**Product**
A food serving robot in the form of a small waiter with a chef's hat. It runs on a raised runway between kitchen and tables, and holds a tray in its two hands.

**Who needs it, and why**
- Single cafés that want quick service and something guests remember.
- Each robot is made to order, 30 a year. Café staff, not engineers, look after it.

**What it must do**
- Carry 2 kg: a 180 mm plate beside a 70 mm glass.
- Hold the tray rim 200 to 260 mm above the runway, for seated guests.
- Drive at 0.5 m/s, forwards and backwards.
- Stop within 200 mm, also on a wet runway, for its open end and for anything in the tray's path.
- Turn its head at least 40° each way, and show a lit face.
- Take orders on a touch screen of 7 inches or more.
- Work a 4 hour shift, and recharge within 4 hours.

**What it must fit**
- Runway 400 mm wide, with hollows up to 3 mm.
- Magnetic guide tape, 25 to 30 mm wide, along the middle; 125 kHz tags at the tables.
- Clear space 500 mm wide, 750 mm long and 900 mm high.
- At most 20 kg, so that two people lift it up easily.

**Use and abuse**
- A guest leans on the tray's front edge with 100 N, at any point. The robot must not tip, and nothing may stay bent.
- A spilled 0.2 litre glass must not reach the electronics.
- The tray lifts off without tools for washing, and suits food contact (EU 10/2011).
- A stop button for staff cuts every drive.

**Cost**
- Parts and labour: at most €9,000 per robot.
- All moulds and forming tools together: at most €15,000.

---

**1. What the loads ask**

I plan for 17 kg empty and 19 kg loaded. The hard case is not the food but the guest: 100 N on the tray's front edge, 426 mm ahead of the axle. The second is a 3 mm hollow, which can lift a driven wheel just when it must brake.

**2. Wheels that stay on the runway**

Two driven wheels stand near the middle of the base, with a castor in front and one behind. Driven wheels at the back and one front castor would need no spring. But 150 mm further back, 3° of steering correction would swing the tray's front 30 mm instead of 22.

Two rigid castors would hold the driven wheels off the floor of a hollow, so the rear one sits on a sprung arm. Its pivot is only 32 mm behind the axle, so the wheel's lever is 123 mm forwards and still 83 mm backing. A soft spring (about 1 N/mm, compressed 36 mm) gives 36 × 103/123 = 30 N at the castor.

Going forwards loaded, in a 3 mm hollow, the driven wheels keep about 75 N. Stopping in 200 mm takes 19 × 0.5²/0.4 = 12 N and shifts some 19 N forward. The 56 N left needs a friction of only 0.21, if braking starts at once. Each 0.1 s of delay takes 50 mm of the 200, so the delay has to be measured.

**3. A lean on the tray**

On the front castor alone, 150 mm ahead of the axle, the loaded robot would tip at (167 − 20) × 150/276 = 80 N. Moving the castor forward would put it nearer the runway's end. Instead, two 12 mm acetal feet hang 5 mm above the runway, with toes about 225 mm ahead. At 3 mm they would touch the rim of a short 3 mm hollow, as the toes drop 3 × 225/150 = 4.5 mm with the front castor in it. The batteries stand behind the axle to balance arms and tray.

Before the toes land, the robot tilts by 5/75: its centre of gravity, 240 mm up, moves 16 mm forward, and the tray 15. Tipping over both toes then takes (167 × 209 − 20 × 90)/216, or about 150 N. A lean on a corner tips it over the line from one toe to the driven wheel on that side. Tilted and empty, after driving forwards, it has its centre of gravity 112 mm inside that line and the corner 160 mm outside: 167 × 112/160 = 117 N. With the toe over a 3 mm hollow, about 105 N are left. After backing, the front castor's wheel stands 40 mm further forward, and the robot tilts further before the toe lands. That leaves 109 N, and over a hollow 167 × 98/174 = 94 N: too little, so the feet must stand wider apart.

**4. Drives that fit between the runway's edges**

A straight drive needs 135 mm for gear, motor, brake and encoder, 67 mm for coupling and bearings, and 25 mm for the wheel: 227 mm a side. The runway offers 200. So each 25 W gearmotor has a right-angle head and stands upright through the chassis.

- Speed: 95 rpm on a 100 mm wheel gives 0.5 m/s.
- Torque: 0.3 m/s² and rolling drag take about 12 N, or 0.3 N m a wheel; the motor gives 1.5.
- Bearings: 150 N on a wheel puts 150 × 39/17 = 340 N on the outer 6000 bearing, well inside its rating of about 1.9 kN at rest.

One milled block holds the bearings and centres the gearbox. Its bores are cut in one set-up, so the shafts line up.

**5. A metal frame inside thin covers**

Four 15 mm square posts stand between a 4 mm chassis and a 4 mm shoulder plate. Load-bearing shells would need thick mouldings, and injection moulds for shells this large would exceed the tooling aim. With a frame, the big covers can be 2.4 mm vacuum-formed ABS on cheap tools, and smaller shapes can be printed without any.

**6. Arms that do not move**

The tray lies against the chest and in both hands, so driven shoulders would have nowhere to swing. The arms are aluminium plates inside printed covers, bolted at shoulder and elbow. Slots at the elbow give ±3° to level the tray.

With 100 N on a corner, one arm sees about 45 N m at the shoulder. Six M5 screws at 5.7 N m clamp with 5.7 kN each, and hold 6 × 5.7 × 0.16 × 10 = 55 N m. Four M6 at the elbow hold about 69.

The tray carrier is 6 mm sheet. At 4 mm, a lean at mid-edge would put about 125 MPa into its two side strips, at their buffer holes. At a corner, one strip could take nearly all of it and reach 210 MPa, above the sheet's yield of about 160. At 6 mm, 210 × (4/6)² = 93 MPa are left. The forearm plates reach 2 mm lower to make room for it. So they are 19 mm high at their bend relief instead of 17, and see 135 × (17/19)² = 108 MPa there.

The tray rests on four rubber buffers, with six pins inside its turned-down edge. It lifts straight off. Polypropylene is chosen for food contact.

**7. Head, hat and neck**

A servo of 1.6 N m stall torque turns the neck through a 40:80 gear pair. Swinging a 2.8 kg head up to 60°/s in 0.2 s takes about 0.2 N m; the drive is rated at 1. Pins stop it at 47°. The neck tube has a 20 mm bore, so the head's leads run up its axis with slack.

A 50 N knock at the top of the hat makes 19 N m about the upper of two 6806 bearings, 23 mm apart. That puts about 830 N on the lower one and 880 N on the upper. They carry about 3 kN at rest.

The hat is widest halfway up. Two formed halves would show a seam, so it is rotationally moulded in one piece.

**8. Spills, sensors and power**

- The collar forms a round dish under the head, drained by a hose that ends below the chassis.
- Track sensors 16 mm above the runway lie ahead of the axle and behind it. Two lookouts under the tray lead the front castor by 231 mm and the feet's toes by 156, against an estimated 135 mm to stop on a wet runway. Edge sensors at the corners are the last resort.
- A depth sensor behind the face window watches the tray's path while the head faces forward. Five ultrasonic sensors look out through the skirt.
- A shift takes 35 W × 4 h = 140 Wh. Two LiFePO4 batteries hold 256 Wh. Lead ones in the same case hold about 168 Wh and would be nearly flat each day.
- The stop button opens a relay that cuts wheel motors and neck, and closes the brakes.
- The leads of the track and edge sensors pass the chassis in grommets with a 20 mm bore, and every sensor has a plug of its own.

**Making 30 a year**

- Vacuum forming: skirt, waist band, torso covers, collar, tray. They are open shells with rounded edges; openings are routed or drilled afterwards.
- Rotational moulding: hat.
- Nylon powder printing: head, ears and arm covers, with bosses built in, 2.5 mm walls, then paint.
- Laser cutting and bending, 5052 sheet: chassis, brackets, arm plates. Most bends have an inside radius of one thickness.
- Turning and milling, 6061: most neck parts, stubs, bearing blocks. Axles are C45 steel.
- Bought: gearmotors, wheels, castors, bearings, servo, batteries, screen, computer, sensors.

**Assembly and service**

1. Build the drives and the sprung arm on the bench; bolt them to the chassis with castors and feet.
2. Add batteries, posts, electronics and sensor bars; lower skirt and band over them.
3. Fit side plates, screen, neck, service plate, collar and torso front.
4. Bolt on the arms and level the tray carrier.
5. Fit face and head, then the rear cover and tray.

The rear cover comes off with four screws and opens the way to the motion board and batteries. Each drive unscrews from below as one module.

**Check against the brief**

| Target | Verdict |
|---|---|
| 2 kg, plate and glass | Met: tray floor 292 × 217 mm at its middle, for 180 + 70 = 250 |
| Tray rim 200–260 mm | Met: 230 |
| 0.5 m/s both ways | Forwards met; backwards missed: held to 0.2 m/s, as both lookouts sit in front. Two more must watch the runway behind the rear castor, past the stopping distance; their place has to be worked out |
| Stop in 200 mm | To be tested; 135 wet is estimated |
| Head 40°, lit face | Met: 45°, 24 LEDs |
| Screen 7 inches | Met: 8.5 |
| 4 h shift, 4 h charge | Met by calculation: 140 of 256 Wh; 2 A puts a shift back in about 3 h |
| Runway, tape, tags | Width met: 285 mm over the tyres; tracking and tag reading to be tested. Hollows not shown: in a 3 mm one, the feet's toes drop 4.5 of their 5 mm, and whether the rest covers tyre wear and the castor's height tolerance has to be worked out |
| 500 × 750 × 900 mm | Met: 430 × 646 × 791 |
| 20 kg | Met by estimate: 17 |
| 100 N lean, tipping | Missed: a slow lean on a corner tips it at 117 N after driving forwards, but at 94 over a hollow after backing. A sudden one there could tip it; wider-set feet and a tipping test to come |
| 100 N lean, strength | Met by cautious calculation: at most 108 MPa at a corner, against a yield of about 160; load test to come |
| Spill | To be tested |
| Tray washing and food contact | Lifts off; food-grade PP, certificate to be obtained |
| Stop button | Met: its relay cuts both wheel motors and the neck servo |
| Cost | Not costed; formed covers, printing and laser-cut plates serve it. Robot and tools must be priced against €9,000 and €15,000 before release |

Weak spots:

- A lean on a corner works the carrier and the forearm plates hardest, and their 93 and 108 MPa are only calculated. The carrier needs a load test before release.
- If 100 N come onto a corner all at once, the corner drops 15 mm before the toe lands, while the centre of gravity rises only 5. That leaves 100 × 15 − 167 × 5 = 665 N mm, or about 0.7 J, of swing, and less than 0.1 J is then enough to tip the robot. Feet set wider apart would land sooner and leave more in hand; how wide has to be worked out. Sudden leans need a tipping test before release.
- The stop button is at the back, and there is no bumper. Guests in front depend on the ultrasonic sensors and on the depth sensor, which turns away with the head. So the controller lets the robot drive forwards only while the head faces ahead.
- A push of more than about 13 N on the screen rocks the robot back on its spring, until the arm's stop ends it 10 mm up at the castor. Whether a glass on the tray stays upright needs a trial.

Open points, not in the model that follows yet; they hold up the release:
- rear lookouts
- feet set wider apart

design.py (build123d, millimetres) builds the pieces and their assembly, and ends with product, the parts list, where each made piece names the folder of its shop programs. Its other words: bodies: what moves as one, the first standing still; joins: how the copies of a body hold; joints: a tree, each at 0 in the pose drawn; stops: copies that meet at the end of a range; couples: gears, screws, belts and cables; rolls: how it runs on the floor; springs: their two ends; cables: drawn only; order: each copy with the way it comes from, and how far; show: about six seconds of the product at work; along: threaded on before the wire is fixed; bends: pressed aside as the other moves; in_place: wound, tied or threaded where it sits; carries: the load of its use; yearly: how many are made in a year; spec: the ratings, loads, sizes and flows of such a product; drives: what moves each axis; tools: tool points with their payload. Part 1 of 4:

FILE: design.py
"""Robo Cafe waiter: a chef-hatted tray robot that runs on a raised runway."""

import functools
import math
from itertools import accumulate

from build123d import *


# An outline is a list of corners (u, v, radius), anticlockwise; a negative radius is a chamfer. A half outline is mirrored about u = 0.

# ---- Covers
FORMED = 2.4  # wall of the vacuum-formed covers
PRINTED = 2.5  # wall of the printed covers
EDGE_BREAK = 0.3  # on both faces of the cut plates that a hand reaches: tray carrier, chassis and both sensor bars
GAP, SEAM = 0.5, 1  # play round printed covers and between formed ones

DECK_Z, DECK_T, PILLAR = 77, 4, 100  # top of the chassis, and the pillars that carry the skirt
SKIRT_Z, SKIRT_TOP = 10, DECK_Z + PILLAR + FORMED
TAIL_Y, TAIL_RISE = 90, 3.5  # behind this the rim rises, and stays 4 off the runway when the robot rocks back on its sprung castor
FENDER = [(-201, -20, 0), (206, -20, 0), (160, 175, 125), (-124, 175, 85), (-160, 60, 36), (-197, 46, 10)]  # wheel arch (y, z)
FENDER_CROWN, FENDER_HALF = 22, 200  # its middle bows out this far, in front and behind
FLANK_X, FLANK_Y, FLANK_R, FLANK_LEAN = 188, 22, 950, 12
NOSE_Y = -107
NOSE = [(0, -20, 0), (146, -20, 0), (142, 18, 10), (68, 170, 45), (0, 170, 0)]  # (r, z)
ARC_Z, ARC_R, ARC_W, ARC_SWEEP = 33, 124, 6, 176  # light arc in each flank
ARC_BACK = FORMED + 1.6
SKIRT_MOUTH = [(108, -122, 8), (108, 164, 8)]  # frame and batteries pass through it

TORSO_BACK, SEAM_Y = 190 + FORMED, 10
TORSO = [(0, -152, 1000), (130, -139, 28), (138, SEAM_Y, 80), (128, TORSO_BACK, 30)]
TORSO_Z, TORSO_TOP = 205, 400
BAND_TOP, BAND_INSET = TORSO_Z + 6, FORMED + SEAM  # the band reaches up inside the torso, whose edge sheds spills outside it
BAND_PORT_Z, BAND_PORT = 195, 14  # for the leads under the tray
WALL_X, WALL_LEAN, LAP_PLAY = TORSO[2][0] - FORMED, 3.1, 0.3  # inside of the torso at its side seam
RAIL_X, RAIL_HALF, RAIL_Z0, RAIL_Z1 = 131.5, 24, 214, 389  # a rail on the frame backs each side seam
RAIL_RIB_Y, RAIL_RIB_W, RAIL_RIB_H, RAIL_FLOOR, RAIL_SCREWS = 7, 4, 8, 4, [(s * 14, 318) for s in (1, -1)]  # y counts from the seam
HOOK_TIP, HOOK_ROOT, HOOK_END, HOOK_T, HOOK_H, HOOK_ZS = 12, RAIL_HALF + 2, 42, 3, 16, (226, 380)  # both covers hook behind the rail
SCREEN_W, SCREEN_H, SCREEN_R, SCREEN_Z, SCREEN_Y = 185, 111, 2.5, 324, -140.5
VENT_X, VENT_Z, VENT_PITCH, VENTS, VENT_L, VENT_W = 42, 236, 12, 6, 64, 5
COLLAR = [(-175, 360, 0), (300, 360, 0), (300, 525, 0), (76, 427, 340), (-70, 419, 200), (-175, 399, 0)]  # wedge (y, z)
COLLAR_RIDGE = [(0, -140, 500), (84, -130, 24), (116, SEAM_Y, 80), (120, 182, 26)]  # what its sides lean to, 100 above the torso
COLLAR_EDGE, DISH_Z, DISH_R, DISH_SLOPE, DISH_BLEND = 7, 405, 120, 40, 10  # the head turns in a round dish, with 20 or more left for a finger
COLLAR_SEAT_R, COLLAR_HOLE = 57, 56  # the seat stands up out of the dish, above any spill
LIP_Z, LIP_TOP, LIP_INSET, LIP_BEAD = 391, 407, FORMED + 2, 2.5  # a lip, bonded all round into the collar, reaches down inside the torso
SEAL_W, SEAL_T = 6, 3  # soft foam tape round the lip; the covers squeeze it by a third
DRAIN_X, DRAIN_BORE, DRAIN_L = -60, 5.5, 16  # the dish drains through a hose
DRAIN = [(DRAIN_BORE / 2, -DRAIN_L, 0), (3.6, -DRAIN_L, -0.4), (3.6, -2, 0), (8, -2, 0), (8, 0, 0), (DRAIN_BORE / 2, 0, 0)]
HOSE_BORE, HOSE_D, HOSE_X, HOSE_ZS = 7, 9, -81, (400, 370, 270, 30)  # top, start and end of its bend, and its mouth between the wheels' tracks

TRAY_Z, TRAY_EDGE, TRAY_DEEP, TRAY_WALL = 230, 12, 4.5, 2.5
TRAY = [(0, -444, 600), (164, -404, 20), (166, -184, 14), (146, -150, 12)]
TRAY_WELL = [(0, -428, 550), (150, -392, 14), (151, -186, 12)]

SHOULDER_Y, SHOULDER_Z, ELBOW_Y, ELBOW_Z = SEAM_Y, 345, -5, 217
CAP_ROWS = [(280, 146, 208, -32, 46, 2.4), (315, 143, 213, -36, 54, 2.5), (345, 143, 213, -37, 56, 2.6), (368, 144, 206, -31, 51, 2.4),
            (385, 147, 194, -19, 39, 2.2), (395, 152, 181, -6, 26, 2.1), (399, 159, 170, 5, 15, 2)]  # z, x0, x1, y0, y1, fullness
CAP_RIM_X, CAP_RIM_Z, CAP_RIM_SLOPE = 143, 328, 29
CAP_SEAT_X, CAP_DISC_R = 205, 31
SLEEVE_ROWS = [(225, 150, 202, -30, 22, 2.6), (255, 148, 206, -31, 30, 2.6), (290, 148, 206, -30, 40, 2.5), (335, 149, 204, -28, 45, 2.4)]
ELBOW_X0, ELBOW_X1, ELBOW_R, ELBOW_WAIST, ELBOW_RING_R = 146, 210, 39, 35, 25
FOREARM_ROWS = [(-244, 172, 178, 216, 224, 2), (-238, 165, 184, 209, 230, 2), (-218, 159, 191, 203, 239, 2.1), (-175, 152, 199, 196, 249, 2.2),
                (-120, 147, 203, 191, 254, 2.3), (-75, 148, 202, 190, 252, 2.3), (-45, 152, 198, 194, 243, 2.3), (-15, 158, 192, 200, 234, 2.3)]  # y, x0, x1, z0, z1, fullness
PALM = [(120, -270, 0), (168, -270, 0), (168, -178, 14), (145, -138, 0), (120, -138, 0)]  # where the hand clears the tray (x, y)
THUMB_SLOT_Y, THUMB_SLOT_H = -118, 21

HEAD_Z, HEAD_TOP, HEAD_HALF = 438, 666, 118
HEAD_SEAM, HEAD_LAP = 70, 6
FACE_Y, CHIN_R, CHIN_Z, BROW_R, BROW_Z, BROW_SLOPE = -147, 42, 479, 36, 610, 58  # the face in side view: chin arc, upright, brow arc, forehead
HEAD_ROWS = [(HEAD_Z, 48, 85, 91, 50), (441, 62, 92, 99, 50), (450, 84, 97, 108, 50), (470, 112, 100, 116, 50), (490, 130, 100, HEAD_HALF, 50),
             (550, 150, 100, HEAD_HALF, 50), (605, 153, 99, HEAD_HALF, 54), (625, 153, 96, HEAD_HALF, 70), (642, 152, 87, 114, 98),
             (656, 149, 77, 108, 122), (HEAD_TOP, 141, 68, 99, 130)]  # z, back, half width of the visor and of the cheeks, length of the blend
VISOR_R, NAPE_R = 15, 42
CROWN_Z, CROWN_RIM = 658, 6  # a rim inside joins the head's roof to its wall
WINDOW_T, WINDOW_LAP, WINDOW_ROOT = 2, 6, 2  # the flange behind the window reaches so far in and out from its edge
WINDOW = [(81, 442, 4), (81, 631, 18), (0, 645, 330)]  # (x, z)
EAR = [(-96, 472, 26), (72, 472, 74), (72, 626, 30), (-96, 626, 46)]  # (y, z)
EAR_X, EAR_PEAK_Y, EAR_DOME, EAR_Y, EAR_Z = 146, -60, 640, -14, 548
GRILLE = [(35, 22, 5), (27, 18, 4.5), (0, 1, 6)]  # rings of holes: radius, count, diameter
HAT_Z, HAT_TOP, HAT_WIDEST, HAT_R, HAT_FLAT, HAT_WALL = HEAD_TOP, 791, 733, 181, 98, 2.5
HAT_LOBES, HAT_LOBE_AT, HAT_TURN, HAT_VALLEY = 5, 66, -12, 16
PLEAT_AT, PLEATS = 140, [(779, 25, 30), (681, -35, 55)]  # a dimple above each puff and a wider one below: z, slope, radius

# ---- Running gear
CLEAR = {3: 3.4, 4: 4.5, 5: 5.5, 6: 6.6}  # clearance holes
PITCH = {3: 0.5, 4: 0.7, 5: 0.8, 6: 1}
CLINCH = {3: (4.2, 6.3, 1.5), 4: (5.4, 7.9, 2), 5: (6.4, 8.7, 2), 6: (8.7, 11, 4)}  # shank, body, height
UNDER_Z = DECK_Z - DECK_T
WHEEL_D, WHEEL_W, TRACK, RIM_D = 100, 25, 260, 84
AXLE_Z, WHEEL_X = WHEEL_D / 2, (TRACK - WHEEL_W) / 2
GEARBOX, GEARBOX_X, GEARBOX_PCD, GEARBOX_PILOT, MOTOR_SHAFT, MOTOR_TOP = 42, 45, 35, 22, 8, 206  # face of a 42 mm gearbox
COUPLING_X, COUPLING_D, COUPLING_HUB, SHAFT_FLAT = 52, 25, 10, 0.5
AXLE_X, AXLE_D = COUPLING_X + 2 * COUPLING_HUB, 10
BEARING_D, BEARING_W = 26, 8  # bearing 6000
BLOCK_X, BLOCK_L, BLOCK_W, BLOCK_H, BLOCK_LIP = 84, 28, 50, 40, 3
BLOCK_END, BLOCK_WALL, BLOCK_CORNER, BLOCK_BORE = BLOCK_X + BLOCK_L, 5, 5, GEARBOX_PILOT + 0.05  # walls and corners of the coupling's pocket
BLOCK_SCREWS = [(x, y) for x in (91, 105) for y in (-19, 19)]
SHIELD_W, SHIELD_T = 34, 2
SEAT_Z, COLLAR_Z, WHEEL_SEAT_Z = BLOCK_X + BLOCK_LIP - AXLE_X, BLOCK_END - AXLE_X, WHEEL_X - AXLE_X  # along the axle
AXLE_L = WHEEL_SEAT_Z + WHEEL_W - 0.5
AXLE = [(0, 0, 0), (4.99, 0, -0.5), (4.99, SEAT_Z - 1, 0), (5.005, SEAT_Z - 0.5, 0), (5.005, COLLAR_Z, 0), (7, COLLAR_Z, -0.3), (7, WHEEL_SEAT_Z, -0.3),
        (4.99, WHEEL_SEAT_Z, 0), (4.99, AXLE_L, -0.5), (0, AXLE_L, 0)]  # bearing seats k5
AXLE_GROOVE_D, AXLE_GROOVE_W, AXLE_FLAT_L, AXLE_THREAD = 9.6, 1.1, 10, 13  # groove for a circlip DIN 471
KEY_W, KEY_L, KEYWAY_DEEP, KEY_Z = 3, 16, 1.8, WHEEL_SEAT_Z + WHEEL_W / 2  # key DIN 6885
NOSE_CASTOR_Y, CASTOR_Y, CASTOR_D, CASTOR_W, CASTOR_TRAIL, CASTOR_PLATE, CASTOR_T, CASTOR_PITCH = -170, 135, 50, 20, 20, 54, 2.5, 42
FOOT_X, FOOT_T, FOOT_Z, FOOT_TOE, FOOT_HEEL, FOOT_YS, FOOT_THREAD = 54, 12, 5, -231, -136, (-143, -155), 14
FOOT_SCREWS = [(s * FOOT_X, y) for s in (1, -1) for y in FOOT_YS]
FOOT = [(FOOT_TOE, FOOT_Z, 6), (FOOT_TOE + 20, FOOT_Z, 6), (-168, 52, 20), (FOOT_HEEL, 52, 3), (FOOT_HEEL, UNDER_Z, 0), (-190, UNDER_Z, 0),
        (FOOT_TOE, 14, 8)]  # (y, z); the toe lands 75 ahead of the front castor when a guest leans on the tray
ARM_T, ARM_HALF, ARM_Y0, ARM_Y1, ARM_EAR, ARM_TAIL_TOP = 3, 36.4, 60, 168, 10, 94
PIVOT_Y, ARM_STOP_Y, PIN_Z, PIN_D = 32, 89.5, 91, 8  # the pivot lies near the axle, so the drive wheels keep their load whichever way the castor trails
ARM_RANGE, ARM_TRAVEL, ARM_STOP_DROP = (-2.5, 4.5), 7, 1  # 5 down and 10 up at the castor; the second pin's play in its hole sets both ends
ARM_NOSE, ARM_TOP = PIVOT_Y - ARM_EAR, PIN_Z + ARM_EAR
ARM = [(ARM_NOSE, PIN_Z - ARM_EAR, 8), (ARM_Y0, PIN_Z - ARM_EAR, 1.5), (ARM_Y0, UNDER_Z - 1, 0), (ARM_Y1, UNDER_Z - 1, 0), (ARM_Y1, ARM_TAIL_TOP, 3),
       (ARM_STOP_Y + 24, ARM_TAIL_TOP, 6), (ARM_STOP_Y + 12, ARM_TOP, 6), (ARM_NOSE, ARM_TOP, 8)]  # (y, z); its ears reach forward over the chassis
PIN_L, PIN_THREAD, PIN_HOLE = 80, 11, 8.2  # shoulder screw ISO 7379
BRIDGE_HALF, BRIDGE_TOP, BRIDGE_FOOT = ARM_HALF + 0.5 + ARM_T, 112, 58
BRIDGE_SCREWS = [(s * 52, y) for s in (1, -1) for y in (50, 150)]
BUMP_Y, BUMP_H, BUMP_STUD = 157, 25, 4  # a rubber stop takes the last degree of the arm's travel
SPRING_WIRE, SPRING_D, SPRING_COILS, SPRING_FREE, SPRING_PEG = 1.6, 24, 6, 69, 6  # long and soft: 1 N/mm, 36 N on a flat runway
SPRING_Z = UNDER_Z + ARM_T
SPRING_L = BRIDGE_TOP - ARM_T - SPRING_Z
SPRING_GUIDE_R = SPRING_D / 2 - SPRING_WIRE - 0.4
SPRING_SEAT = [(0, -2.8, 0), (3.015, -2.8, -0.3), (3.015, 0, 0), (SPRING_GUIDE_R, 0, 0), (SPRING_GUIDE_R, 6, -1), (0, 6, 0)]
CHASSIS = [(40, -204, 15), (72, -184, 15), (92, -158, 20), (146, -132, 14), (146, -102, 12), (126, -82, 12), (126, -54, 4), (115, -54, 4), (115, 54, 4), (126, 54, 4),
           (126, 128, 12), (142, 144, 12), (142, 176, 14), (95, 191, 15), (ARM_HALF + 2, 188, 3), (ARM_HALF + 2, ARM_Y0 - 3, 3)]

# ---- Sensors and supply
GROMMET_X, GROMMET_YS, GROMMET_D, GROMMET_BORE = 122, (-114, 158), 25, 20  # every plug passes the bore
GROMMETS = [(s * GROMMET_X, y) for y in GROMMET_YS for s in (1, -1)]
BAR_T, BAR_DROP = 2, 40
BAR_Z = UNDER_Z - BAR_DROP
FRONT_BAR = [(52, -118, 10), (114, -201, 6), (149, -201, 3), (149, -186, 3), (130, -186, 6), (66, -98, 10)]  # it passes behind the front castor
BAR = [(48, 188, 8), (54, 150, 7), (72, 150, 7), (76, 174, 6), (151, 174, 6), (151, 196, 6), (70, 208, 20)]  # and this one behind the rear castor
BAR_HANGERS = [[(s * x, y) for s in (1, -1)] for x, y in ((76, -131), (63, 160))]
TRACK_YS, TAG_Y, READER_PITCH, SENSOR_THREAD = (-108, 198), -62, 100, 7  # a track sensor leads the axle either way
EDGE_X, EDGE_YS, EDGE_PITCH = 134, (-194, 186), 20
LOOKOUTS = [(s * 92, -381) for s in (1, -1)]  # edge sensors under the tray's front
SONARS = [(0, -181, 0), (44, -166, 12), (-44, -166, -12), (76, 168, 188), (-76, 168, 172)]  # x and y of the bracket's bend, and its turn from the front
SONAR_UP, SONAR_TILT, SONAR_D, SONAR_L, SONAR_FACE, SONAR_PORT = 23, 7, 18, 44, 21, 22
SONAR_T, SONAR_HALF, SONAR_FOOT = 2, 13, 18
SONAR_SCREWS = [(x, 5 - SONAR_FOOT) for x in (-8, 8)]
BATTERY_L, BATTERY_W, BATTERY_H, BATTERY_YS = 151, 65, 94, (60, 125.5)
BATTERY_TABS = [(-62, y) for y in (-22, 22)]
DRAIN_Y = sum(BATTERY_YS) / 2  # the hose comes down between the two straps
CRADLE_T, CRADLE_Z, CRADLE_HALF, CRADLE_FOOT, CRADLE_Y0, CRADLE_Y1, CRADLE_LEG_Y, CRADLE_LIP = 2, 118, 90, 108, 23, 162.5, (30, 122), 16
CRADLE_SCREWS = [(s * 101, y) for s in (1, -1) for y in (42, 110)]
STRAP_W, STRAP_T = 25, 1.2
BOARD_T, BOARD_R, BOARD_LIFT = 1.6, 3, 8
MOTION_W, MOTION_H, MOTION_Z = 176, 100, 300  # it stands above the batteries, with its sockets toward the rear cover
MOTION_HOLES = [(x, y) for x in (-80, 80) for y in (-43, 43)]

# ---- Frame
POST, POST_L, POST_X, POST_YS, POST_THREAD, POST_HOLE = 15, 300, 97.5, (-94.5, 142.5), 14, 5.2
POST_CROSS_ZS, POST_PIN, POST_PIN_AT = (240, 340), 3, (4.5, 4.5)  # tapped holes from front to back, and the dowel that clocks the foot
POSTS = [(s * POST_X, y) for y in POST_YS for s in (1, -1)]
FRAME_X, FRAME_FRONT, FRAME_BACK = POST_X + POST / 2, POST_YS[0] - POST / 2, POST_YS[1] + POST / 2
CLIP_Z, CLIP_REACH = 165, 9  # a cable clip on each post
PILLARS = [(s * x, y) for x, y in ((60, -131), (117, -66), (117, 120)) for s in (1, -1)]
PLATE_T, PLATE_Z = 4, DECK_Z + POST_L
PLATE_TOP = PLATE_Z + PLATE_T
SIDE_Z0, SIDE_Z1, SIDE_ZS = 310, 374, (321, 355)
SIDE_SCREWS = [(y, z) for y in POST_YS for z in SIDE_ZS]
PANEL_T, PANEL_HALF, PANEL_Z0, PANEL_Z1 = 3, 126, 214, 376
PANEL_Y = FRAME_FRONT - PANEL_T
POST_SCREWS = [(s * POST_X, z) for s in (1, -1) for z in POST_CROSS_ZS]  # of display bracket, shelf and rear cover
BOSS_X, BOSS_ZS, BOSS_H = 119, (222, 295, 368), 16
BOSSES = [(s * BOSS_X, z) for s in (1, -1) for z in BOSS_ZS]
VESA, DISPLAY_W, DISPLAY_H, DISPLAY_Y, GASKET_T = 75, 204, 130, -134.7, 5  # VESA 75; the gasket is squeezed by a third
SHELF_T, SHELF_Z, SHELF_TOP, SHELF_Y0, SHELF_Y1, SHELF_EAR = 2, 222, 350, POST_YS[0] + POST / 2, 16, 72
MOTION_Y = SHELF_Y0 + SHELF_T + PILLAR
COMPUTER_AT, COMPUTER_HOLES = (-48, -28), [(x, y) for x in (-46, 46) for y in (-32, 32)]
CONVERTER_AT, CONVERTER_PITCH, RADIO_AT, RADIO_PITCH = (56, -46), 66, (56, -4), 48
COVER_SPACER = 40
SERVICE_T, SERVICE_Y, SERVICE_HALF, SERVICE_Z0, SERVICE_Z = 2, 188, 72, 320, 349
SERVICE_WINDOW, SERVICE_R = (132, 48), 6
SERVICE_SCREWS = [(s * 55, 163) for s in (1, -1)]
STOP_X, SWITCH_X, FUSE_X, JACK_X, STOP_D, FUSE_D = 38, 0, -28, -52, 22.3, 12.5

# ---- Neck and head
NECK_BORE, NECK_D, NECK_BEARING_D, NECK_BEARING_W = 20, 30, 42, 7  # bearing 6806
NECK_UPPER = PLATE_TOP + 30  # top of the upper bearing
HOUSING_PCD, HOUSING_FLANGE, HOUSING_GROOVE_D, HOUSING_GROOVE_W = 70, 5, 44.5, 1.85  # groove to DIN 472, for a circlip without inner lugs
HOUSING = [(19, -3, -0.3), (24.97, -3, -0.5), (24.97, 0, 0), (41, 0, -0.3), (41, HOUSING_FLANGE, -0.5), (26, HOUSING_FLANGE, 0), (26, 36.5, -0.5),
           (20.99, 36.5, -0.5), (20.99, 0, 0), (19, 0, 0)]  # bearing seats N7
TUBE_Z, TUBE_TOP, TUBE_PCD, TUBE_THREAD = 354, 433, 34, 9
TUBE = [(10, TUBE_Z, -0.5), (14.98, TUBE_Z, -0.5), (14.98, PLATE_TOP - 2, 0), (15, PLATE_TOP - 1, 0), (15, NECK_UPPER, 0), (16.8, NECK_UPPER, 0), (16.8, 419, 0),
        (22.98, 419, -0.5), (22.98, TUBE_TOP, -0.5), (10, TUBE_TOP, -1)]
MODULE, GEAR_TEETH, PINION_TEETH, BACKLASH, GEAR_Z, GEAR_W, GEAR_HUB_R = 1, 80, 40, 0.1, 355, 8, 23
SERVO_Y, GEAR_TOP, GEAR_SCREW_Z, GEAR_SINK, END_FLOAT = MODULE * (GEAR_TEETH + PINION_TEETH) / 2, GEAR_Z + GEAR_W, 369, 10, 0.2
GEAR_R, PINION_R = MODULE * (GEAR_TEETH + 2) / 2, MODULE * (PINION_TEETH + 2) / 2
GEAR = [(15, GEAR_Z, -0.5), (GEAR_R, GEAR_Z, 0), (GEAR_R, GEAR_TOP, 0), (GEAR_HUB_R, GEAR_TOP, 0), (GEAR_HUB_R, PLATE_Z - 2, -0.5), (16.8, PLATE_Z - 2, 0),
        (16.8, PLATE_TOP - END_FLOAT, -0.3), (15, PLATE_TOP - END_FLOAT, -0.3)]
SERVO_FACE, SERVO_EAR, SERVO_HOLES = 366, 2.5, [(x, y) for x in (-5, 5) for y in (-14, 34)]
HORN_Z, HORN_D, HORN_T, HORN_PCD, PINION_BORE = 361.5, 20, 4, 14, 7  # the servo's disc horn
PINION = [(PINION_BORE / 2, GEAR_Z, 0), (PINION_R, GEAR_Z, 0), (PINION_R, GEAR_TOP, 0), (HORN_D / 2 + 0.05, GEAR_TOP, -0.3), (HORN_D / 2 + 0.05, HORN_Z, 0),
          (PINION_BORE / 2, HORN_Z, 0)]
NECK_RANGE, STOP_R, STOP_ANGLE, STOP_PIN, TIGHT = 45, 32, 58, 6, 0.03  # the stop pins meet at 47 degrees; dowel holes are reamed tight
COLLAR_PCD, COLLAR_SPACER = 100, 30
COLLAR_SEAT = PLATE_TOP + COLLAR_SPACER + FORMED
DISC_R, DISC_Z, DISC_DECK, DISC_TOP, DISC_HUB_R, HEAD_SLOT = 62, 420, 434, 443, 35, 74
DISC = [(DISC_R - 2.5, DISC_Z, -0.3), (DISC_R, DISC_Z, -0.5), (DISC_R, DISC_DECK, -1), (DISC_HUB_R, DISC_DECK, 0), (DISC_HUB_R, DISC_TOP, -0.5),
        (NECK_BORE / 2, DISC_TOP, -1), (NECK_BORE / 2, TUBE_TOP, 0), (23, TUBE_TOP, 0), (23, TUBE_TOP - 2, -0.3), (DISC_R - 2.5, TUBE_TOP - 2, 0)]
BRACKET_T, BRACKET_Y, BRACKET_HALF, BRACKET_END = 5, -69, 34, 28
BRACKET = [(BRACKET_HALF, 430, 0), (BRACKET_HALF, 457, 3), (76, 461, 4), (105, 483, 4), (105, 498, 4), (77, 508, 6), (77, 590, 6), (105, 598, 4), (105, 614, 4)]  # (x, z)
HEAD_BOSSES = [(s * 98, z) for s in (1, -1) for z in (490, 606)]
NAPE_BOSSES = [(s * x, z) for x, z in ((104, 530), (96, 638)) for s in (1, -1)]
HAT_SCREWS = [(0, 35), (-30, -17.5), (30, -17.5)]
FACE_W, FACE_H, FACE_Z = 150, 128, 528
FACE_HOLES = [(x, y) for x in (-68, 68) for y in (-57, 57)]
FACE_BOARD_Y = BRACKET_Y - BOARD_LIFT
LED_RING = [(-20, 5), (-7, 15), (7, 15), (20, 5), (20, -5), (7, -15), (-7, -15), (-20, -5)]
FACE_FEATURES, FACE_SOCKET = [(-39, 30), (39, 30), (0, -37)], (0, 0)  # two eyes and a mouth, on the face board
LEDS = [(x + u, y + v) for x, y in FACE_FEATURES for u, v in LED_RING]
BAFFLE_Y, BAFFLE_T, BAFFLE_FRONT = -82, 2, -121
BAFFLE = [(85, 457, 10), (85, 627, 10)]
GUARD_TILT, GUARD_SEAT, GUARD_PITCH, GUARD_W, GUARD_H, GUARD_PAD_TOP = 35, 28.5, 40, 12, 10, 471  # a depth sensor looks down over the tray, square through the window's chin
SPEAKER_D, SPEAKER_X, SPEAKER_DEEP, PAD_T = 78, 134, 13, 4
EAR_LUGS, LUG, LUG_X, LUG_TAB = [(-62, 586), (42, 556)], 10, 108, 4  # they reach through the head's wall, and are screwed from behind to tabs on it
MICROPHONE_AT, MICROPHONE_D = (60, -50), 9.7

# ---- Arms. The tray lies against the chest and in both hands, so shoulders and elbows are set at assembly and bolted
STUB_X, STUB_D, STUB_HOLE, STUB_PCD, STUB_SCREWS, STUB_PILOT, STUB_THREAD = FRAME_X + PLATE_T, 30, 32, 20, 6, 10, 14
CORE_X, CORE_T, FORE_T, CORE_HEAD_R, CORE_FOOT_R = 176, 6, 4, 28, 22
STUB_L = CORE_X - STUB_X
STUB = [(0, -3.5, 0), (4.95, -3.5, -0.5), (4.95, 0, 0), (STUB_D / 2, 0, -0.5), (STUB_D / 2, STUB_L, -0.5), (4.95, STUB_L, 0), (4.95, STUB_L + 5, -0.5), (0, STUB_L + 5, 0)]
CAP_SCREWS = [(SHOULDER_Y + s * 21, SHOULDER_Z) for s in (1, -1)]
SLEEVE_SCREWS = [(1, 270), (4, 296)]
ELBOW_BOLT_R, LEVELLING = 13, 3
ELBOW_BOLTS = [(ELBOW_Y + u * ELBOW_BOLT_R, ELBOW_Z + v * ELBOW_BOLT_R) for u, v in ((0, 1), (0, -1), (1, 0), (-1, 0))]
FOREARM_SCREWS = [(y, 219) for y in (-72, -104)]
CAP_SPIGOT, O_RING_D, O_RING_CORD, O_RING_Z, O_RING_GROOVE = 8, 53, 2, -5, 2.7  # an O-ring holds the disc in the cap; a suction cup draws it out
CAP_BORE_R, CAP_LEAD, CAP_LEAD_ANGLE = 28, 4, 18  # a lead-in with rounded edges eases the ring into the bore (ISO 3601-2)
SHOULDER_DISC = [(0, 2, 0), (24, 2, 0), (24, -CAP_SPIGOT, 0), (27.7, -CAP_SPIGOT, -0.5), (27.7, 0, 0), (CAP_DISC_R, 0, 0), (CAP_DISC_R, 3.5, 2), (15, 10, 65), (0, 10, 0)]
RING_FLOOR, RING_SINK = 1.5, 9
ELBOW_RING = [(0, -4, 0), (19.7, -4, -0.5), (19.7, 0, 0), (ELBOW_RING_R, 0, 0), (ELBOW_RING_R, 5, 3.5), (17, 5, 2), (14, RING_FLOOR, 0), (0, RING_FLOOR, 0)]
BUFFER_D, BUFFER_H, CARRIER_T, TRAY_PIN = 15, 6, 6, 4
TRAY_PIN_L, FRONT_PIN_X = 16, 55  # the pins locate the tray and end just under its rim, which lands on them when a guest leans on it
CARRIER_TOP = TRAY_Z - TRAY_DEEP - TRAY_WALL - BUFFER_H
CARRIER_Z = CARRIER_TOP - CARRIER_T
FORE_TOP, FORE_END, FLANGE_Y, FLANGE_X = 235, -202, -156, 122
CARRIER = [(40, -410, 10), (FRONT_PIN_X, -422, 6), (76, -404, 20), (140, -392, 10), (153, -404, 5), (163, -392, 4), (150, -378, 10),
           (150, -212, 6), (164.5, -200, 4), (164.5, -186, 4), (146, -154, 6)]
CARRIER_WINDOW = [(8, -389, 16), (62, -386, 16), (112, -340, 24), (112, -178, 24), (8, -178, 16)]
CARRIER_SCREWS = [(s * 134, y) for s in (1, -1) for y in (-167, -191)]
LEAD_CLIPS = [(45, -396, 90), (-45, -396, 90), (0, -365, 0), (0, -270, 0), (0, -175, 0)]  # x, y, turn
BUFFERS = [(s * x, y) for x, y in ((124, -214), (124, -372)) for s in (1, -1)]
TRAY_PINS = [(s * x, y) for x, y in ((157.5, -192), (154.5, -393), (FRONT_PIN_X, -414)) for s in (1, -1)]

UP, DOWN, LEFT, RIGHT, FRONT, BACK = (0, 0, 1), (0, 0, -1), (1, 0, 0), (-1, 0, 0), (0, -1, 0), (0, 1, 0)
BASE = (Align.CENTER, Align.CENTER, Align.MIN)

# Sockets on the motion board, whose own y points down
SOCKETS = {"supply": (-58, 37), "stop": (-44, 37), "left motor": (36, 37), "right motor": (-22, 37), "converter": (-69, 20), "left encoder": (56, 37), "right encoder": (2, 37),
           "servo": (62, -43), "charger": (69, 18), "tag reader": (17, 37), "middle sonar": (46, -43), "face": (-46, -43), "computer": (-62, -43), "guard": (32, -43),
           **{f"{hand} {name}": (s * x, y) for s, hand in ((1, "left"), (-1, "right")) for name, x, y in (
               ("lookout", 69, 37), ("lamp", 82, 31), ("front edge", 82, 20), ("front sonar", 82, 8), ("rear edge", 82, -4), ("rear sonar", 82, -16), ("track", 82, -29))}}


# ---- Outlines and lofts

def whole(half):
    """Both sides of an outline that is given for u >= 0."""
    return [*half, *((-u, v, r) for u, v, r in reversed(half) if u)]


def outline(corners, inset=0):
    """A face from its corners, drawn in by inset."""
    points, turns = [Vector(u, v) for u, v, _ in corners], []
    for k, (_, _, r) in enumerate(corners):
        a, b = (points[k] - points[k - 1]).normalized(), (points[(k + 1) % len(points)] - points[k]).normalized()
        bend = math.atan2(a.cross(b).Z, a.dot(b))
        corner = points[k] + Vector(-a.Y - b.Y, a.X + b.X).normalized() * (inset / math.cos(bend / 2))
        radius = max(r - math.copysign(1, bend) * inset, 0.5) if r > 0 else 0
        run = radius * abs(math.tan(bend / 2)) if r > 0 else -r
        turns.append((corner - a * run, corner + b * run, -math.copysign(radius, bend)))
    with BuildSketch() as face:
        with BuildLine():
            for (start, end, radius), following in zip(turns, turns[1:] + turns[:1]):
                if radius:
                    RadiusArc(start, end, radius)
                elif start != end:
                    Line(start, end)
                if following[0] != end:
                    Line(end, following[0])
        make_face()
    return face.sketch.face()


def bent(path, t, radius=None):
    """The section of a sheet that lies left of the path, bent over a radius, or over one of its thickness."""
    points, near, far, r = [Vector(p) for p in path], [], [], radius or t
    ways = [(b - a).normalized() for a, b in zip(points, points[1:])]
    for p, a, b in zip(points, [ways[0], *ways], [*ways, ways[-1]]):
        turn = round(a.cross(b).Z)
        q = p + Vector(-a.Y - b.Y, a.X + b.X) * (t / (1 + a.dot(b)))
        near.append((p.X, p.Y, {0: 0, 1: r + t, -1: r}[turn]))
        far.append((q.X, q.Y, {0: 0, 1: r, -1: r + t}[turn]))
    return outline(near + far[::-1])


def sleeve(bore, outside, length, edge=0.3):
    """The half section of a plain ring."""
    return [(bore / 2, 0, -edge), (outside / 2, 0, -edge), (outside / 2, length, -edge), (bore / 2, length, -edge)]


def teeth(count):
    """The outline of an involute spur gear of 20 degrees, with a gap on +x."""
    pitch = MODULE * count / 2
    base, root, tip = polar(pitch, 20)[0], pitch - 1.25 * MODULE, pitch + MODULE
    involute = lambda r: math.degrees(math.tan(math.acos(base / r)) - math.acos(base / r))
    half = lambda r: math.degrees((math.pi * MODULE - 2 * BACKLASH) / (4 * pitch)) + involute(pitch) - involute(max(r, base))
    with BuildSketch() as gear:
        with BuildLine():
            for middle in ((k + 0.5) * 360 / count for k in range(count)):
                rising, falling = ([polar(r, middle + side * half(r)) for r in (root, pitch, tip)] for side in (-1, 1))
                ThreePointArc(rising)
                Line(rising[2], falling[2])
                ThreePointArc(falling[::-1])
                Line(falling[0], polar(root, middle + 360 / count - half(root)))
        make_face()
    return gear.sketch.face()


def oval(u0, u1, v0, v1, fullness):
    """A section between an ellipse (2) and a square."""
    power = lambda t: math.copysign(abs(t) ** (2 / fullness), t) if abs(t) > 1e-9 else 0
    turns = [math.pi * (1 + k / 10) for k in range(20)]
    points = [((u0 + u1 + (u1 - u0) * power(math.cos(t))) / 2, (v0 + v1 + (v1 - v0) * power(math.sin(t))) / 2) for t in turns]
    return Face(Wire([Edge.make_spline(points, periodic=True, parameters=list(range(21)))]))


def even(rows, count):
    """Rows at even steps, on curves that pass through the given ones and never overshoot them."""
    steps = [math.hypot(b[0] - a[0], max(abs(v - u) for u, v in zip(a[1:], b[1:]))) for a, b in zip(rows, rows[1:])]
    rates = [[(v - u) / h for u, v in zip(a, b)] for a, b, h in zip(rows, rows[1:], steps)]
    slopes = [rates[0], *([2 * p * q / (p + q) if p * q > 0 else 0 for p, q in zip(a, b)] for a, b in zip(rates, rates[1:])), rates[-1]]
    marks, out = [0, *accumulate(steps)], []
    for s in (marks[-1] * i / (count - 1) for i in range(count)):
        k = min(sum(m <= s for m in marks), len(steps)) - 1
        t, h = (s - marks[k]) / steps[k], steps[k]
        out.append([(1 + 2 * t) * (1 - t) ** 2 * a + t * (1 - t) ** 2 * h * p + t * t * (3 - 2 * t) * b + t * t * (t - 1) * h * q
                    for a, b, p, q in zip(rows[k], rows[k + 1], slopes[k], slopes[k + 1])])
    return out


def limb(rows, plane, wall=0):
    """A smooth body through rows (height over the plane, u0, u1, v0, v1, fullness); with wall, the room inside it."""
    rows, sections = even(rows, 18), []
    for k, (at, *sides, fullness) in enumerate(rows):
        a, b = rows[max(k - 1, 0)], rows[min(k + 1, len(rows) - 1)]
        u0, u1, v0, v1 = (s + wall * (-1) ** i * min(math.hypot(1, (b[i + 1] - a[i + 1]) / (b[0] - a[0])), 3) for i, s in enumerate(sides))
        if min(u1 - u0, v1 - v0) > 2 * wall:
            sections.append((plane.offset(at) * oval(u0, u1, v0, v1, fullness)).outer_wire())
    return Solid.make_loft(sections)


def slab(x0=-500, x1=500, y0=-500, y1=500, z0=-500, z1=900):
    """The room between limits, to trim a cover with."""
    return Solid.make_box(x1 - x0, y1 - y0, z1 - z0, Plane((x0, y0, z0)))


def tan(degrees):
    return math.tan(math.radians(degrees))


def polar(r, degrees):
    return r * math.cos(math.radians(degrees)), r * math.sin(math.radians(degrees))


def across(y):
    """An upright sketch plane at y, with x and z as its axes; it faces the front."""
    return Plane.XZ.offset(-y)


def aside(x):
    """An upright sketch plane at x, with y and z as its axes."""
    return Plane.YZ.offset(x)


def level(z):
    return Plane.XY.offset(z)


def spots(plane, points):
    return Locations([plane * Pos(u, v) for u, v in points])


def circle(diameter, count=4, start=45, centre=(0, 0)):
    """Points on a bolt circle."""
    return [(centre[0] + u, centre[1] + v) for u, v in (polar(diameter / 2, start + 360 * k / count) for k in range(count))]


def square(pitch, centre=(0, 0)):
    return [(centre[0] + a * pitch / 2, centre[1] + b * pitch / 2) for a in (1, -1) for b in (1, -1)]


def pair(pitch, centre):
    return [(centre[0] + a * pitch / 2, centre[1]) for a in (1, -1)]


def shifted(points, by):
    return [(u + by[0], v + by[1]) for u, v in points]


def turned_round(points, degrees=180):
    return [tuple(Vector(p).rotate(Axis.Z, degrees))[:2] for p in points]


def tapped(d, depth):
    """A blind tapped hole at each place, with its tap drill 2.5 pitches deeper."""
    Hole(d / 2, depth)
    Hole((d - PITCH[d]) / 2, depth + 2.5 * PITCH[d])


def at(x, y, z, way=UP):
    """The place of a piece whose own z points that way; if that lies level, its own x points down."""
    return Location(Plane((x, y, z), x_dir=LEFT if way[2] else DOWN, z_dir=way))


# ---- The skin: each body is the outer shape, or with inset the room inside it

@functools.cache
def flank_body(inset=0):
    """All that lies inside the skirt's leaning, bowed left flank."""
    leaning = Plane((FLANK_X, FLANK_Y, SKIRT_Z), x_dir=(-1, 0, -tan(FLANK_LEAN)), z_dir=(-tan(FLANK_LEAN), 0, 1))
    with BuildPart() as body:
        with BuildSketch(leaning):
            with Locations((FLANK_R, 0)):
                Circle(FLANK_R - inset)
        extrude(amount=400, both=True)
    return body.part


@functools.cache
def skirt_body(inset=0):
    with BuildPart() as fenders:
        loft([aside(x) * outline([(y + math.copysign(FENDER_CROWN, y) * (x == 0), z, r) for y, z, r in FENDER], inset) for x in (-FENDER_HALF, 0, FENDER_HALF)])
        add(flank_body(inset), mode=Mode.INTERSECT)
        add(flank_body(inset).mirror(Plane.YZ), mode=Mode.INTERSECT)
        flanks = fenders.faces().filter_by(GeomType.CYLINDER).sort_by(SortBy.AREA)[-2:]
        fillet([e for f in flanks for e in f.edges() if e.bounding_box().max.Z > 0], 5 - inset)
    with BuildPart() as body:
        loft([level(z) * outline(whole(TORSO), inset + 2 - (SKIRT_TOP - z) * tan(4)) for z in (-10, SKIRT_TOP - inset)], ruled=True)  # plinth under the torso
        fillet(body.faces().sort_by(Axis.Z)[-1].edges(), 4 - inset)
        add(fenders.part)
        with BuildSketch(aside(0).shift_origin((0, NOSE_Y, 0))):
            add(outline([(r or -inset, z, round_) for r, z, round_ in NOSE], inset))
        revolve(axis=Axis((0, NOSE_Y, 0), (0, 0, 1)))
    return body.part


@functools.cache
def torso_body(inset=0, past=0):
    with BuildPart() as body:
        extrude(level(TORSO_Z - past) * outline(whole(TORSO), inset), amount=TORSO_TOP - TORSO_Z + 2 * past)
        floor = 4 + 2 * inset * tan(22.5)
        with BuildSketch(across(SCREEN_Y + inset)):
            with Locations((0, SCREEN_Z)):
                RectangleRounded(SCREEN_W + floor, SCREEN_H + floor, 4)
        extrude(amount=12 + inset, taper=-45, mode=Mode.SUBTRACT)
    return body.part


@functools.cache
def band_body(inset=0, past=0):
    with BuildPart() as body:
        loft([level(z) * outline(whole(TORSO), BAND_INSET + inset + (BAND_TOP - z) * tan(5)) for z in (SKIRT_TOP + inset, BAND_TOP + past)], ruled=True)
        fillet(body.faces().sort_by(Axis.Z)[0].edges(), 4 - inset)
    return body.part


@functools.cache
def collar_body(inset=0):
    floor, seat, rise = DISH_R + inset * tan(DISH_SLOPE / 2), COLLAR_SEAT_R - inset * tan(22.5), COLLAR_SEAT - DISH_Z
    with BuildPart() as body:
        extrude(aside(0) * outline(COLLAR, inset), amount=300, both=True)
        with Locations((0, 0, DISH_Z - inset)):
            Cone(floor, floor + 130 / tan(DISH_SLOPE), 130, align=BASE, mode=Mode.SUBTRACT)
        fillet([e for e in body.faces().filter_by(GeomType.CONE).edges() if e.bounding_box().min.Z > DISH_Z - inset + 0.5], DISH_BLEND - inset)
        loft([level(TORSO_TOP + 100 * f) * outline(whole([[p + f * (q - p) for p, q in zip(a, b)] for a, b in zip(TORSO, COLLAR_RIDGE)]), inset)
              for f in (-0.2, 1)], ruled=True, mode=Mode.INTERSECT)
        top = [f for f in body.faces() if f.normal_at().Z > 0.6]
        sides = [e for f in body.faces() if f not in top for e in f.edges()]
        fillet([e for f in top for e in f.edges() if e in sides], COLLAR_EDGE - inset)
        with Locations((0, 0, DISH_Z - inset)):
            Cone(seat + rise, seat, rise, align=BASE)
    return body.part


@functools.cache
def tray_body(inset=0, past=0):
    with BuildPart() as body:
        loft([level(z) * outline(whole(TRAY), inset + (z - TRAY_Z + TRAY_EDGE) * tan(3)) for z in (TRAY_Z - TRAY_EDGE - past, TRAY_Z - inset)], ruled=True)
        fillet(body.faces().sort_by(Axis.Z)[-1].edges(), 5.5 - inset)
        loft([level(TRAY_Z - inset + z) * outline(whole(TRAY_WELL), -z - inset * tan(22.5)) for z in (-TRAY_DEEP, 1)], ruled=True, mode=Mode.SUBTRACT)
    return body.part


@functools.cache
def cap_body(wall=0):
    return limb(CAP_ROWS, Plane.XY, wall)


@functools.cache
def sleeve_body(wall=0):
    return limb(SLEEVE_ROWS, Plane.XY, wall)


@functools.cache
def elbow_body(inset=0):
    x0, x1 = ELBOW_X0 + inset, ELBOW_X1 - inset
    with BuildPart() as body:
        with BuildSketch(Plane((0, ELBOW_Y, ELBOW_Z))) as half:
            with BuildLine():
                Polyline((x0, ELBOW_R - inset), (x0, 0), (x1, 0), (x1, ELBOW_R + 2 - inset))
                ThreePointArc((x1, ELBOW_R + 2 - inset), ((x0 + x1) / 2 - 4, ELBOW_WAIST - inset), (x0, ELBOW_R - inset))
            make_face()
            fillet(half.vertices().sort_by(Axis.Y)[-2:], 5 - inset)
        revolve(axis=Axis((0, ELBOW_Y, ELBOW_Z), (1, 0, 0)))
    return body.part


@functools.cache
def forearm_body(wall=0):
    with BuildPart() as body:
        add(limb([(-y, *rest) for y, *rest in reversed(FOREARM_ROWS)], Plane.XZ, wall))
        extrude(outline(PALM, -wall), amount=300, mode=Mode.SUBTRACT)
    return body.part


@functools.cache
def face_body(inset=0):
    """All that lies behind the face: chin arc, upright, brow arc and forehead."""
    with BuildPart() as body:
        with BuildSketch(Plane.YZ):
            with BuildLine():
                chin = CenterArc((FACE_Y + CHIN_R, CHIN_Z), CHIN_R - inset, 270, -90)
                Line(chin @ 1, (FACE_Y + inset, BROW_Z))
                brow = CenterArc((FACE_Y + BROW_R, BROW_Z), BROW_R - inset, 180, -BROW_SLOPE)
                forehead = PolarLine(brow @ 1, 70, 90 - BROW_SLOPE)
                Polyline(forehead @ 1, (0, (forehead @ 1).Y), (0, (chin @ 0).Y), chin @ 0)
            make_face()
        extrude(amount=HEAD_HALF, both=True)
    return body.part


def window_prism(inset=0):
    return Solid.extrude(across(FACE_Y + 50) * outline(whole(WINDOW), inset), (0, -60, 0))


def face_layer(inset, start, end):
    """The window's outline, drawn in by inset, between two depths under the face. Its edges stand square to the face."""
    pane = face_body(start) & window_prism(inset)
    return Solid.thicken(Shell([f for f in pane.faces() if f.normal_at().Y < -0.3]), start - end)


def face_at(z):
    """How far forward the face stands at that height."""
    brow = BROW_Z + polar(BROW_R, BROW_SLOPE)[1]
    if z < CHIN_Z:
        return FACE_Y + CHIN_R - math.sqrt(CHIN_R ** 2 - (CHIN_Z - z) ** 2)
    return FACE_Y + BROW_R - math.sqrt(BROW_R ** 2 - max(min(z, brow) - BROW_Z, 0) ** 2) + max(z - brow, 0) * tan(BROW_SLOPE)


def head_section(front, back, visor, cheeks, blend):
    """The head seen from above: a narrow visor that blends into the cheeks, and a round nape."""
    with BuildSketch() as section:
        with BuildLine():
            corner = JernArc((visor - VISOR_R, front), (1, 0), VISOR_R, 84)
            Spline(corner @ 1, (cheeks, front + blend), tangents=[corner % 1, (0, 1)])
            Line((cheeks, front + blend), (cheeks, back - NAPE_R))
            JernArc((cheeks, back - NAPE_R), (0, 1), NAPE_R, 90)
            mirror(about=Plane.YZ)
            Line((VISOR_R - visor, front), (visor - VISOR_R, front))
            Line((NAPE_R - cheeks, back), (cheeks - NAPE_R, back))
        make_face()
    return section.sketch.face()


@functools.cache
def head_body(inset=0):
    rows, sections = [(z, face_at(z), *rest) for z, *rest in even(HEAD_ROWS, 20)], []
    for k, (z, *sides) in enumerate(rows):
        a, b = rows[max(k - 1, 0)], rows[min(k + 1, len(rows) - 1)]
        slopes = [abs(v - u) / (b[0] - a[0]) for u, v in zip(a[1:], b[1:])]
        lift = inset * max(1 - k / 4, 0) - inset * max(1 - (len(rows) - 1 - k) / 4, 0)
        sides = [s + way * (inset * math.hypot(1, m) - abs(lift) * m) for s, m, way in zip(sides, slopes, (1, -1, -1, -1, 0))]
        sections.append((level(z + lift) * head_section(*sides)).outer_wire())
    return Solid.make_loft(sections)


@functools.cache
def ear_body(inset=0):
    with BuildPart() as body:
        loft([aside(x) * outline(EAR, inset + (x - HEAD_HALF) * tan(14)) for x in (HEAD_HALF - 10, EAR_X + 2)], ruled=True)
        with Locations((EAR_X - EAR_DOME, EAR_PEAK_Y, EAR_Z)):
            Sphere(EAR_DOME - inset, rotation=(0, 0, 180), mode=Mode.INTERSECT)
        fillet(body.faces().filter_by(GeomType.SPHERE).edges(), 3.5 - inset)
    return body.part


def hat_section(reach):
    """The hat's puffs seen from above."""
    centre = HAT_LOBE_AT * (reach / HAT_R) ** 0.1
    puff, half = reach - centre, 180 / HAT_LOBES
    along, side = polar(centre, half)
    valley = along + math.sqrt((puff + HAT_VALLEY) ** 2 - side ** 2)
    touch = Vector(centre, 0) + (Vector(*polar(valley, half)) - Vector(centre, 0)).normalized() * puff
    before = Vector(touch.X, -touch.Y)
    arcs = [(before, Vector(reach, 0), touch), (touch, Vector(*polar(valley - HAT_VALLEY, half)), before.rotate(Axis.Z, 2 * half))]
    return Wire([Edge.make_three_point_arc(*(p.rotate(Axis.Z, HAT_TURN - 90 + 2 * half * k) for p in arc)) for k in range(HAT_LOBES) for arc in arcs])


@functools.cache
def hat_body(inset=0):
    sections = []
    for angle in range(-80, 81, 10):
        high = (HAT_TOP - HAT_WIDEST if angle > 0 else HAT_WIDEST - HAT_Z) - inset
        out, up = polar(1, angle)
        sections.append(level(HAT_WIDEST + high * up / polar(1, 80)[1]) * hat_section(HAT_FLAT + (HAT_R - HAT_FLAT - inset) * out))
    with BuildPart() as body:
        add(Solid.make_loft(sections))
        for z, slope, radius in PLEATS:
            pleat = Pos(PLEAT_AT, 0, z) * Rot(0, slope, 0) * Pos(0, 0, math.copysign(radius, slope)) * Rot(0, 90, 0) * Rot(0, 0, 90)
            with Locations([Rot(0, 0, HAT_TURN - 90 + 360 * k / HAT_LOBES) * pleat for k in range(HAT_LOBES)]):
                Cylinder(radius + inset, 90, mode=Mode.SUBTRACT)
    return body.part


# ---- Covers

def arc_plane():
    return Plane((FLANK_X, FLANK_Y, ARC_Z), x_dir=BACK, z_dir=LEFT)


def arc_strip(width):
    with BuildPart() as strip:
        with BuildSketch(arc_plane().offset(10)):
            SlotArc(Edge.make_circle(ARC_R, start_angle=90 - ARC_SWEEP / 2, end_angle=90 + ARC_SWEEP / 2), width)
        extrude(amount=-65)
    return strip.part


def sonar_places():
    return [Pos(x, y, DECK_Z) * Rot(0, 0, turn) for x, y, turn in SONARS]


def on_sonar(ahead):
    """A place on the sonar's axis, so far ahead of its bracket's back."""
    return Rot(-SONAR_TILT, 0, 0) * at(0, -ahead, SONAR_UP, FRONT)


def tail_plane():
    return Plane((0, TAIL_Y, SKIRT_Z)).rotated((TAIL_RISE, 0, 0))

def make_skirt():
    with BuildPart() as skirt:
        add(skirt_body())
        add(skirt_body(FORMED), mode=Mode.SUBTRACT)
        add(slab(z0=SKIRT_Z), mode=Mode.INTERSECT)
        add(tail_plane() * slab(z1=0), mode=Mode.SUBTRACT)
        extrude(level(SKIRT_TOP) * outline(whole(SKIRT_MOUTH)), amount=3, both=True, mode=Mode.SUBTRACT)
        with spots(level(SKIRT_TOP), PILLARS):
            Hole(CLEAR[5] / 2, 3)
        add([arc_strip(ARC_W), arc_strip(ARC_W).mirror(Plane.YZ)], mode=Mode.SUBTRACT)
        with Locations([place * on_sonar(SONAR_FACE + 30) for place in sonar_places()]):
            Hole(SONAR_PORT / 2, 32)
    return skirt.part


def make_light_arc():
    with BuildPart() as arc:
        add(arc_strip(ARC_W + 10) & flank_body(FORMED + 0.1))  # bonding flange
        add(arc_strip(ARC_W - 2 * GAP) & flank_body(0.6))
        add(flank_body(ARC_BACK), mode=Mode.SUBTRACT)
    return arc.part


def make_band():
    with BuildPart() as band:
        add(band_body())
        add(band_body(FORMED, 1), mode=Mode.SUBTRACT)
        extrude(level(SKIRT_TOP) * outline(whole(SKIRT_MOUTH)), amount=3, both=True, mode=Mode.SUBTRACT)
        with spots(level(SKIRT_TOP), PILLARS):
            Hole(CLEAR[5] / 2, 3)
        with spots(across(TORSO[0][1]), [(0, BAND_PORT_Z)]):
            Hole(BAND_PORT / 2, 20)
    return band.part


@functools.cache
def torso_shell():
    with BuildPart() as shell:
        add(torso_body())
        add(torso_body(FORMED, 1), mode=Mode.SUBTRACT)
        with spots(aside(0), [(SHOULDER_Y, SHOULDER_Z)]):
            Hole(STUB_HOLE / 2)
    return shell.part


def make_torso_front():
    with BuildPart() as front:
        add(torso_shell() & slab(y1=SEAM_Y))
        with BuildSketch(across(SCREEN_Y)):
            with Locations((0, SCREEN_Z)):
                RectangleRounded(SCREEN_W, SCREEN_H, SCREEN_R)
        extrude(amount=4, both=True, mode=Mode.SUBTRACT)
    return front.part


def vents():
    return [(side * VENT_X, VENT_Z + k * VENT_PITCH) for side in (1, -1) for k in range(VENTS)]


def make_rear_cover():
    with BuildPart() as cover:
        add(torso_shell() & slab(y0=SEAM_Y + SEAM))
        with BuildSketch(across(TORSO_BACK)):
            with Locations((0, SERVICE_Z)):
                RectangleRounded(*SERVICE_WINDOW, SERVICE_R)
            with Locations(vents()):
                SlotOverall(VENT_L, VENT_W)
        extrude(amount=4, both=True, mode=Mode.SUBTRACT)
        with spots(across(TORSO_BACK), POST_SCREWS):
            Hole(CLEAR[6] / 2, 4)
    return cover.part


def make_torso_boss():
    """Bonded into a front corner of the torso; turned over, it fits the other corner."""
    with BuildPart() as boss:
        extrude(outline(whole(TORSO), FORMED), amount=BOSS_H / 2, both=True)
        add(slab(x0=BOSS_X - 9, y0=PANEL_Y - 31, y1=PANEL_Y), mode=Mode.INTERSECT)
        with spots(across(PANEL_Y), [(BOSS_X, 0)]):
            Hole(2.5, 9)
    return boss.part


def make_seam_rail():
    """Its own y counts from the seam. It sits on the shoulder stub; its ribs leave a driver's way to the torso's screws."""
    ridge = WALL_X - LAP_PLAY
    edge = ridge - RAIL_HALF * tan(WALL_LEAN)
    with BuildPart() as rail:
        extrude(level(RAIL_Z0) * outline([(RAIL_X, -RAIL_HALF, -0.8), (edge, -RAIL_HALF, -0.8), (ridge, 0, 80), (edge, RAIL_HALF, -0.8), (RAIL_X, RAIL_HALF, -0.8)]),
                amount=RAIL_Z1 - RAIL_Z0)
        with spots(level(RAIL_Z0), [(RAIL_X - RAIL_RIB_H / 2, s * RAIL_RIB_Y) for s in (1, -1)]):
            Box(RAIL_RIB_H, RAIL_RIB_W, SHOULDER_Z - RAIL_Z0, align=BASE)
        with spots(aside(STUB_X), [(0, SHOULDER_Z)]):
            Cylinder(STUB_D / 2 + 3, RAIL_X - STUB_X, align=BASE)
        with spots(aside(STUB_X), RAIL_SCREWS):
            Cylinder(6, RAIL_X - STUB_X, align=BASE)
        with Locations(at(STUB_X, 0, SHOULDER_Z, RIGHT)):
            CounterSinkHole(STUB_D / 2 + 0.2, STUB_D / 2 + 1, WALL_X - STUB_X, 90)
        with spots(aside(WALL_X), RAIL_SCREWS):
            CounterBoreHole(CLEAR[4] / 2, 4, WALL_X - STUB_X - RAIL_FLOOR)
    return rail.part


def make_cover_hook():
    """Bonded inside a cover, beside the seam; turned over, it fits the other cover or the other side."""
    slot = RAIL_X - LAP_PLAY
    with BuildPart() as hook:
        with BuildSketch():
            add(outline([(slot - HOOK_T, HOOK_TIP, 0), (slot, HOOK_TIP, -2), (slot, HOOK_ROOT, 0.8), (WALL_X, HOOK_ROOT, 0), (WALL_X, HOOK_END, 0), (slot - HOOK_T, HOOK_END, -2)]))
            add(Pos(0, -SEAM_Y) * outline(whole(TORSO), FORMED), mode=Mode.INTERSECT)
        extrude(amount=HOOK_H / 2, both=True)
    return hook.part


def make_display_gasket():
    with BuildPart() as gasket:
        with BuildSketch():
            RectangleRounded(SCREEN_W + 12, SCREEN_H + 12, 4)
            RectangleRounded(SCREEN_W + 1, SCREEN_H + 1, 2, mode=Mode.SUBTRACT)
        extrude(amount=GASKET_T)
    return gasket.part


def make_collar():
    with BuildPart() as collar:
        add(collar_body())
        add(collar_body(FORMED), mode=Mode.SUBTRACT)
        add(slab(z0=TORSO_TOP + SEAM), mode=Mode.INTERSECT)
        with Locations((0, 0, COLLAR_SEAT)):
            Hole(COLLAR_HOLE / 2, 4)
        with spots(level(COLLAR_SEAT), circle(COLLAR_PCD)):
            Hole(CLEAR[5] / 2, 4)
        with Locations((DRAIN_X, DRAIN_Y, DISH_Z)):
            Hole(DRAIN_BORE / 2, 4)
    return collar.part


def make_collar_lip():
    rim = TORSO_TOP + SEAM
    with BuildPart() as lip:
        extrude(level(rim) * outline(whole(TORSO)), amount=LIP_TOP - rim)
        add(collar_body(FORMED + 0.1), mode=Mode.INTERSECT)
        extrude(level(LIP_Z) * outline(whole(TORSO), LIP_INSET), amount=rim - LIP_Z)
        extrude(level(LIP_Z) * outline(whole(TORSO), FORMED + GAP), amount=LIP_BEAD)  # backs the covers' top edges
        chamfer(lip.faces().sort_by(Axis.Z)[0].edges(), 1)
        extrude(level(LIP_Z) * outline(whole(TORSO), LIP_INSET + PRINTED), amount=LIP_TOP - LIP_Z, mode=Mode.SUBTRACT)
    return lip.part


def make_drain_spigot():
    with BuildPart() as spigot:
        revolve(Plane.XZ * outline(DRAIN))
    return spigot.part


def make_tray():
    with BuildPart() as tray:
        add(tray_body())
        add(tray_body(TRAY_WALL, 1), mode=Mode.SUBTRACT)
    return tray.part


def make_hat():
    with BuildPart() as hat:
        add(hat_body())
        add(hat_body(HAT_WALL), mode=Mode.SUBTRACT)
        with spots(level(HAT_Z), HAT_SCREWS):
            Hole(3, HAT_WALL + 1)  # for M4 rivet nuts
    return hat.part


@functools.cache
def head_shell():
    _, back, visor, cheeks, blend = HEAD_ROWS[-1]
    with BuildPart() as rim:
        add(slab(z0=CROWN_Z, z1=HEAD_TOP))
        extrude(level(CROWN_Z) * head_section(face_at(HEAD_TOP) + CROWN_RIM, back - CROWN_RIM, visor - CROWN_RIM, cheeks - CROWN_RIM, blend - CROWN_RIM),
                amount=HEAD_TOP - CROWN_Z, dir=UP, mode=Mode.SUBTRACT)
    return head_body() - (head_body(PRINTED) - rim.part)


def neck_slot(inset=0):
    """The way in for the neck: the head slides on from the front."""
    return outline(whole([(HEAD_SLOT / 2, -HEAD_SLOT / 2, HEAD_SLOT / 2), (HEAD_SLOT / 2, HEAD_SEAM + 20, 0)]), inset)


def lugs(x1, y0=-LUG / 2, y1=LUG / 2, half=LUG / 2):
    """Blocks round the lugs of the left ear."""
    return [slab(LUG_X - 6, x1, y + y0, y + y1, z - half, z + half) for y, z in EAR_LUGS]


def ear_screws():
    return [at(s * LUG_X, y + LUG / 2 + LUG_TAB, z, BACK) for s in (1, -1) for y, z in EAR_LUGS]


def both(pieces):
    return [*pieces, *(piece.mirror(Plane.YZ) for piece in pieces)]
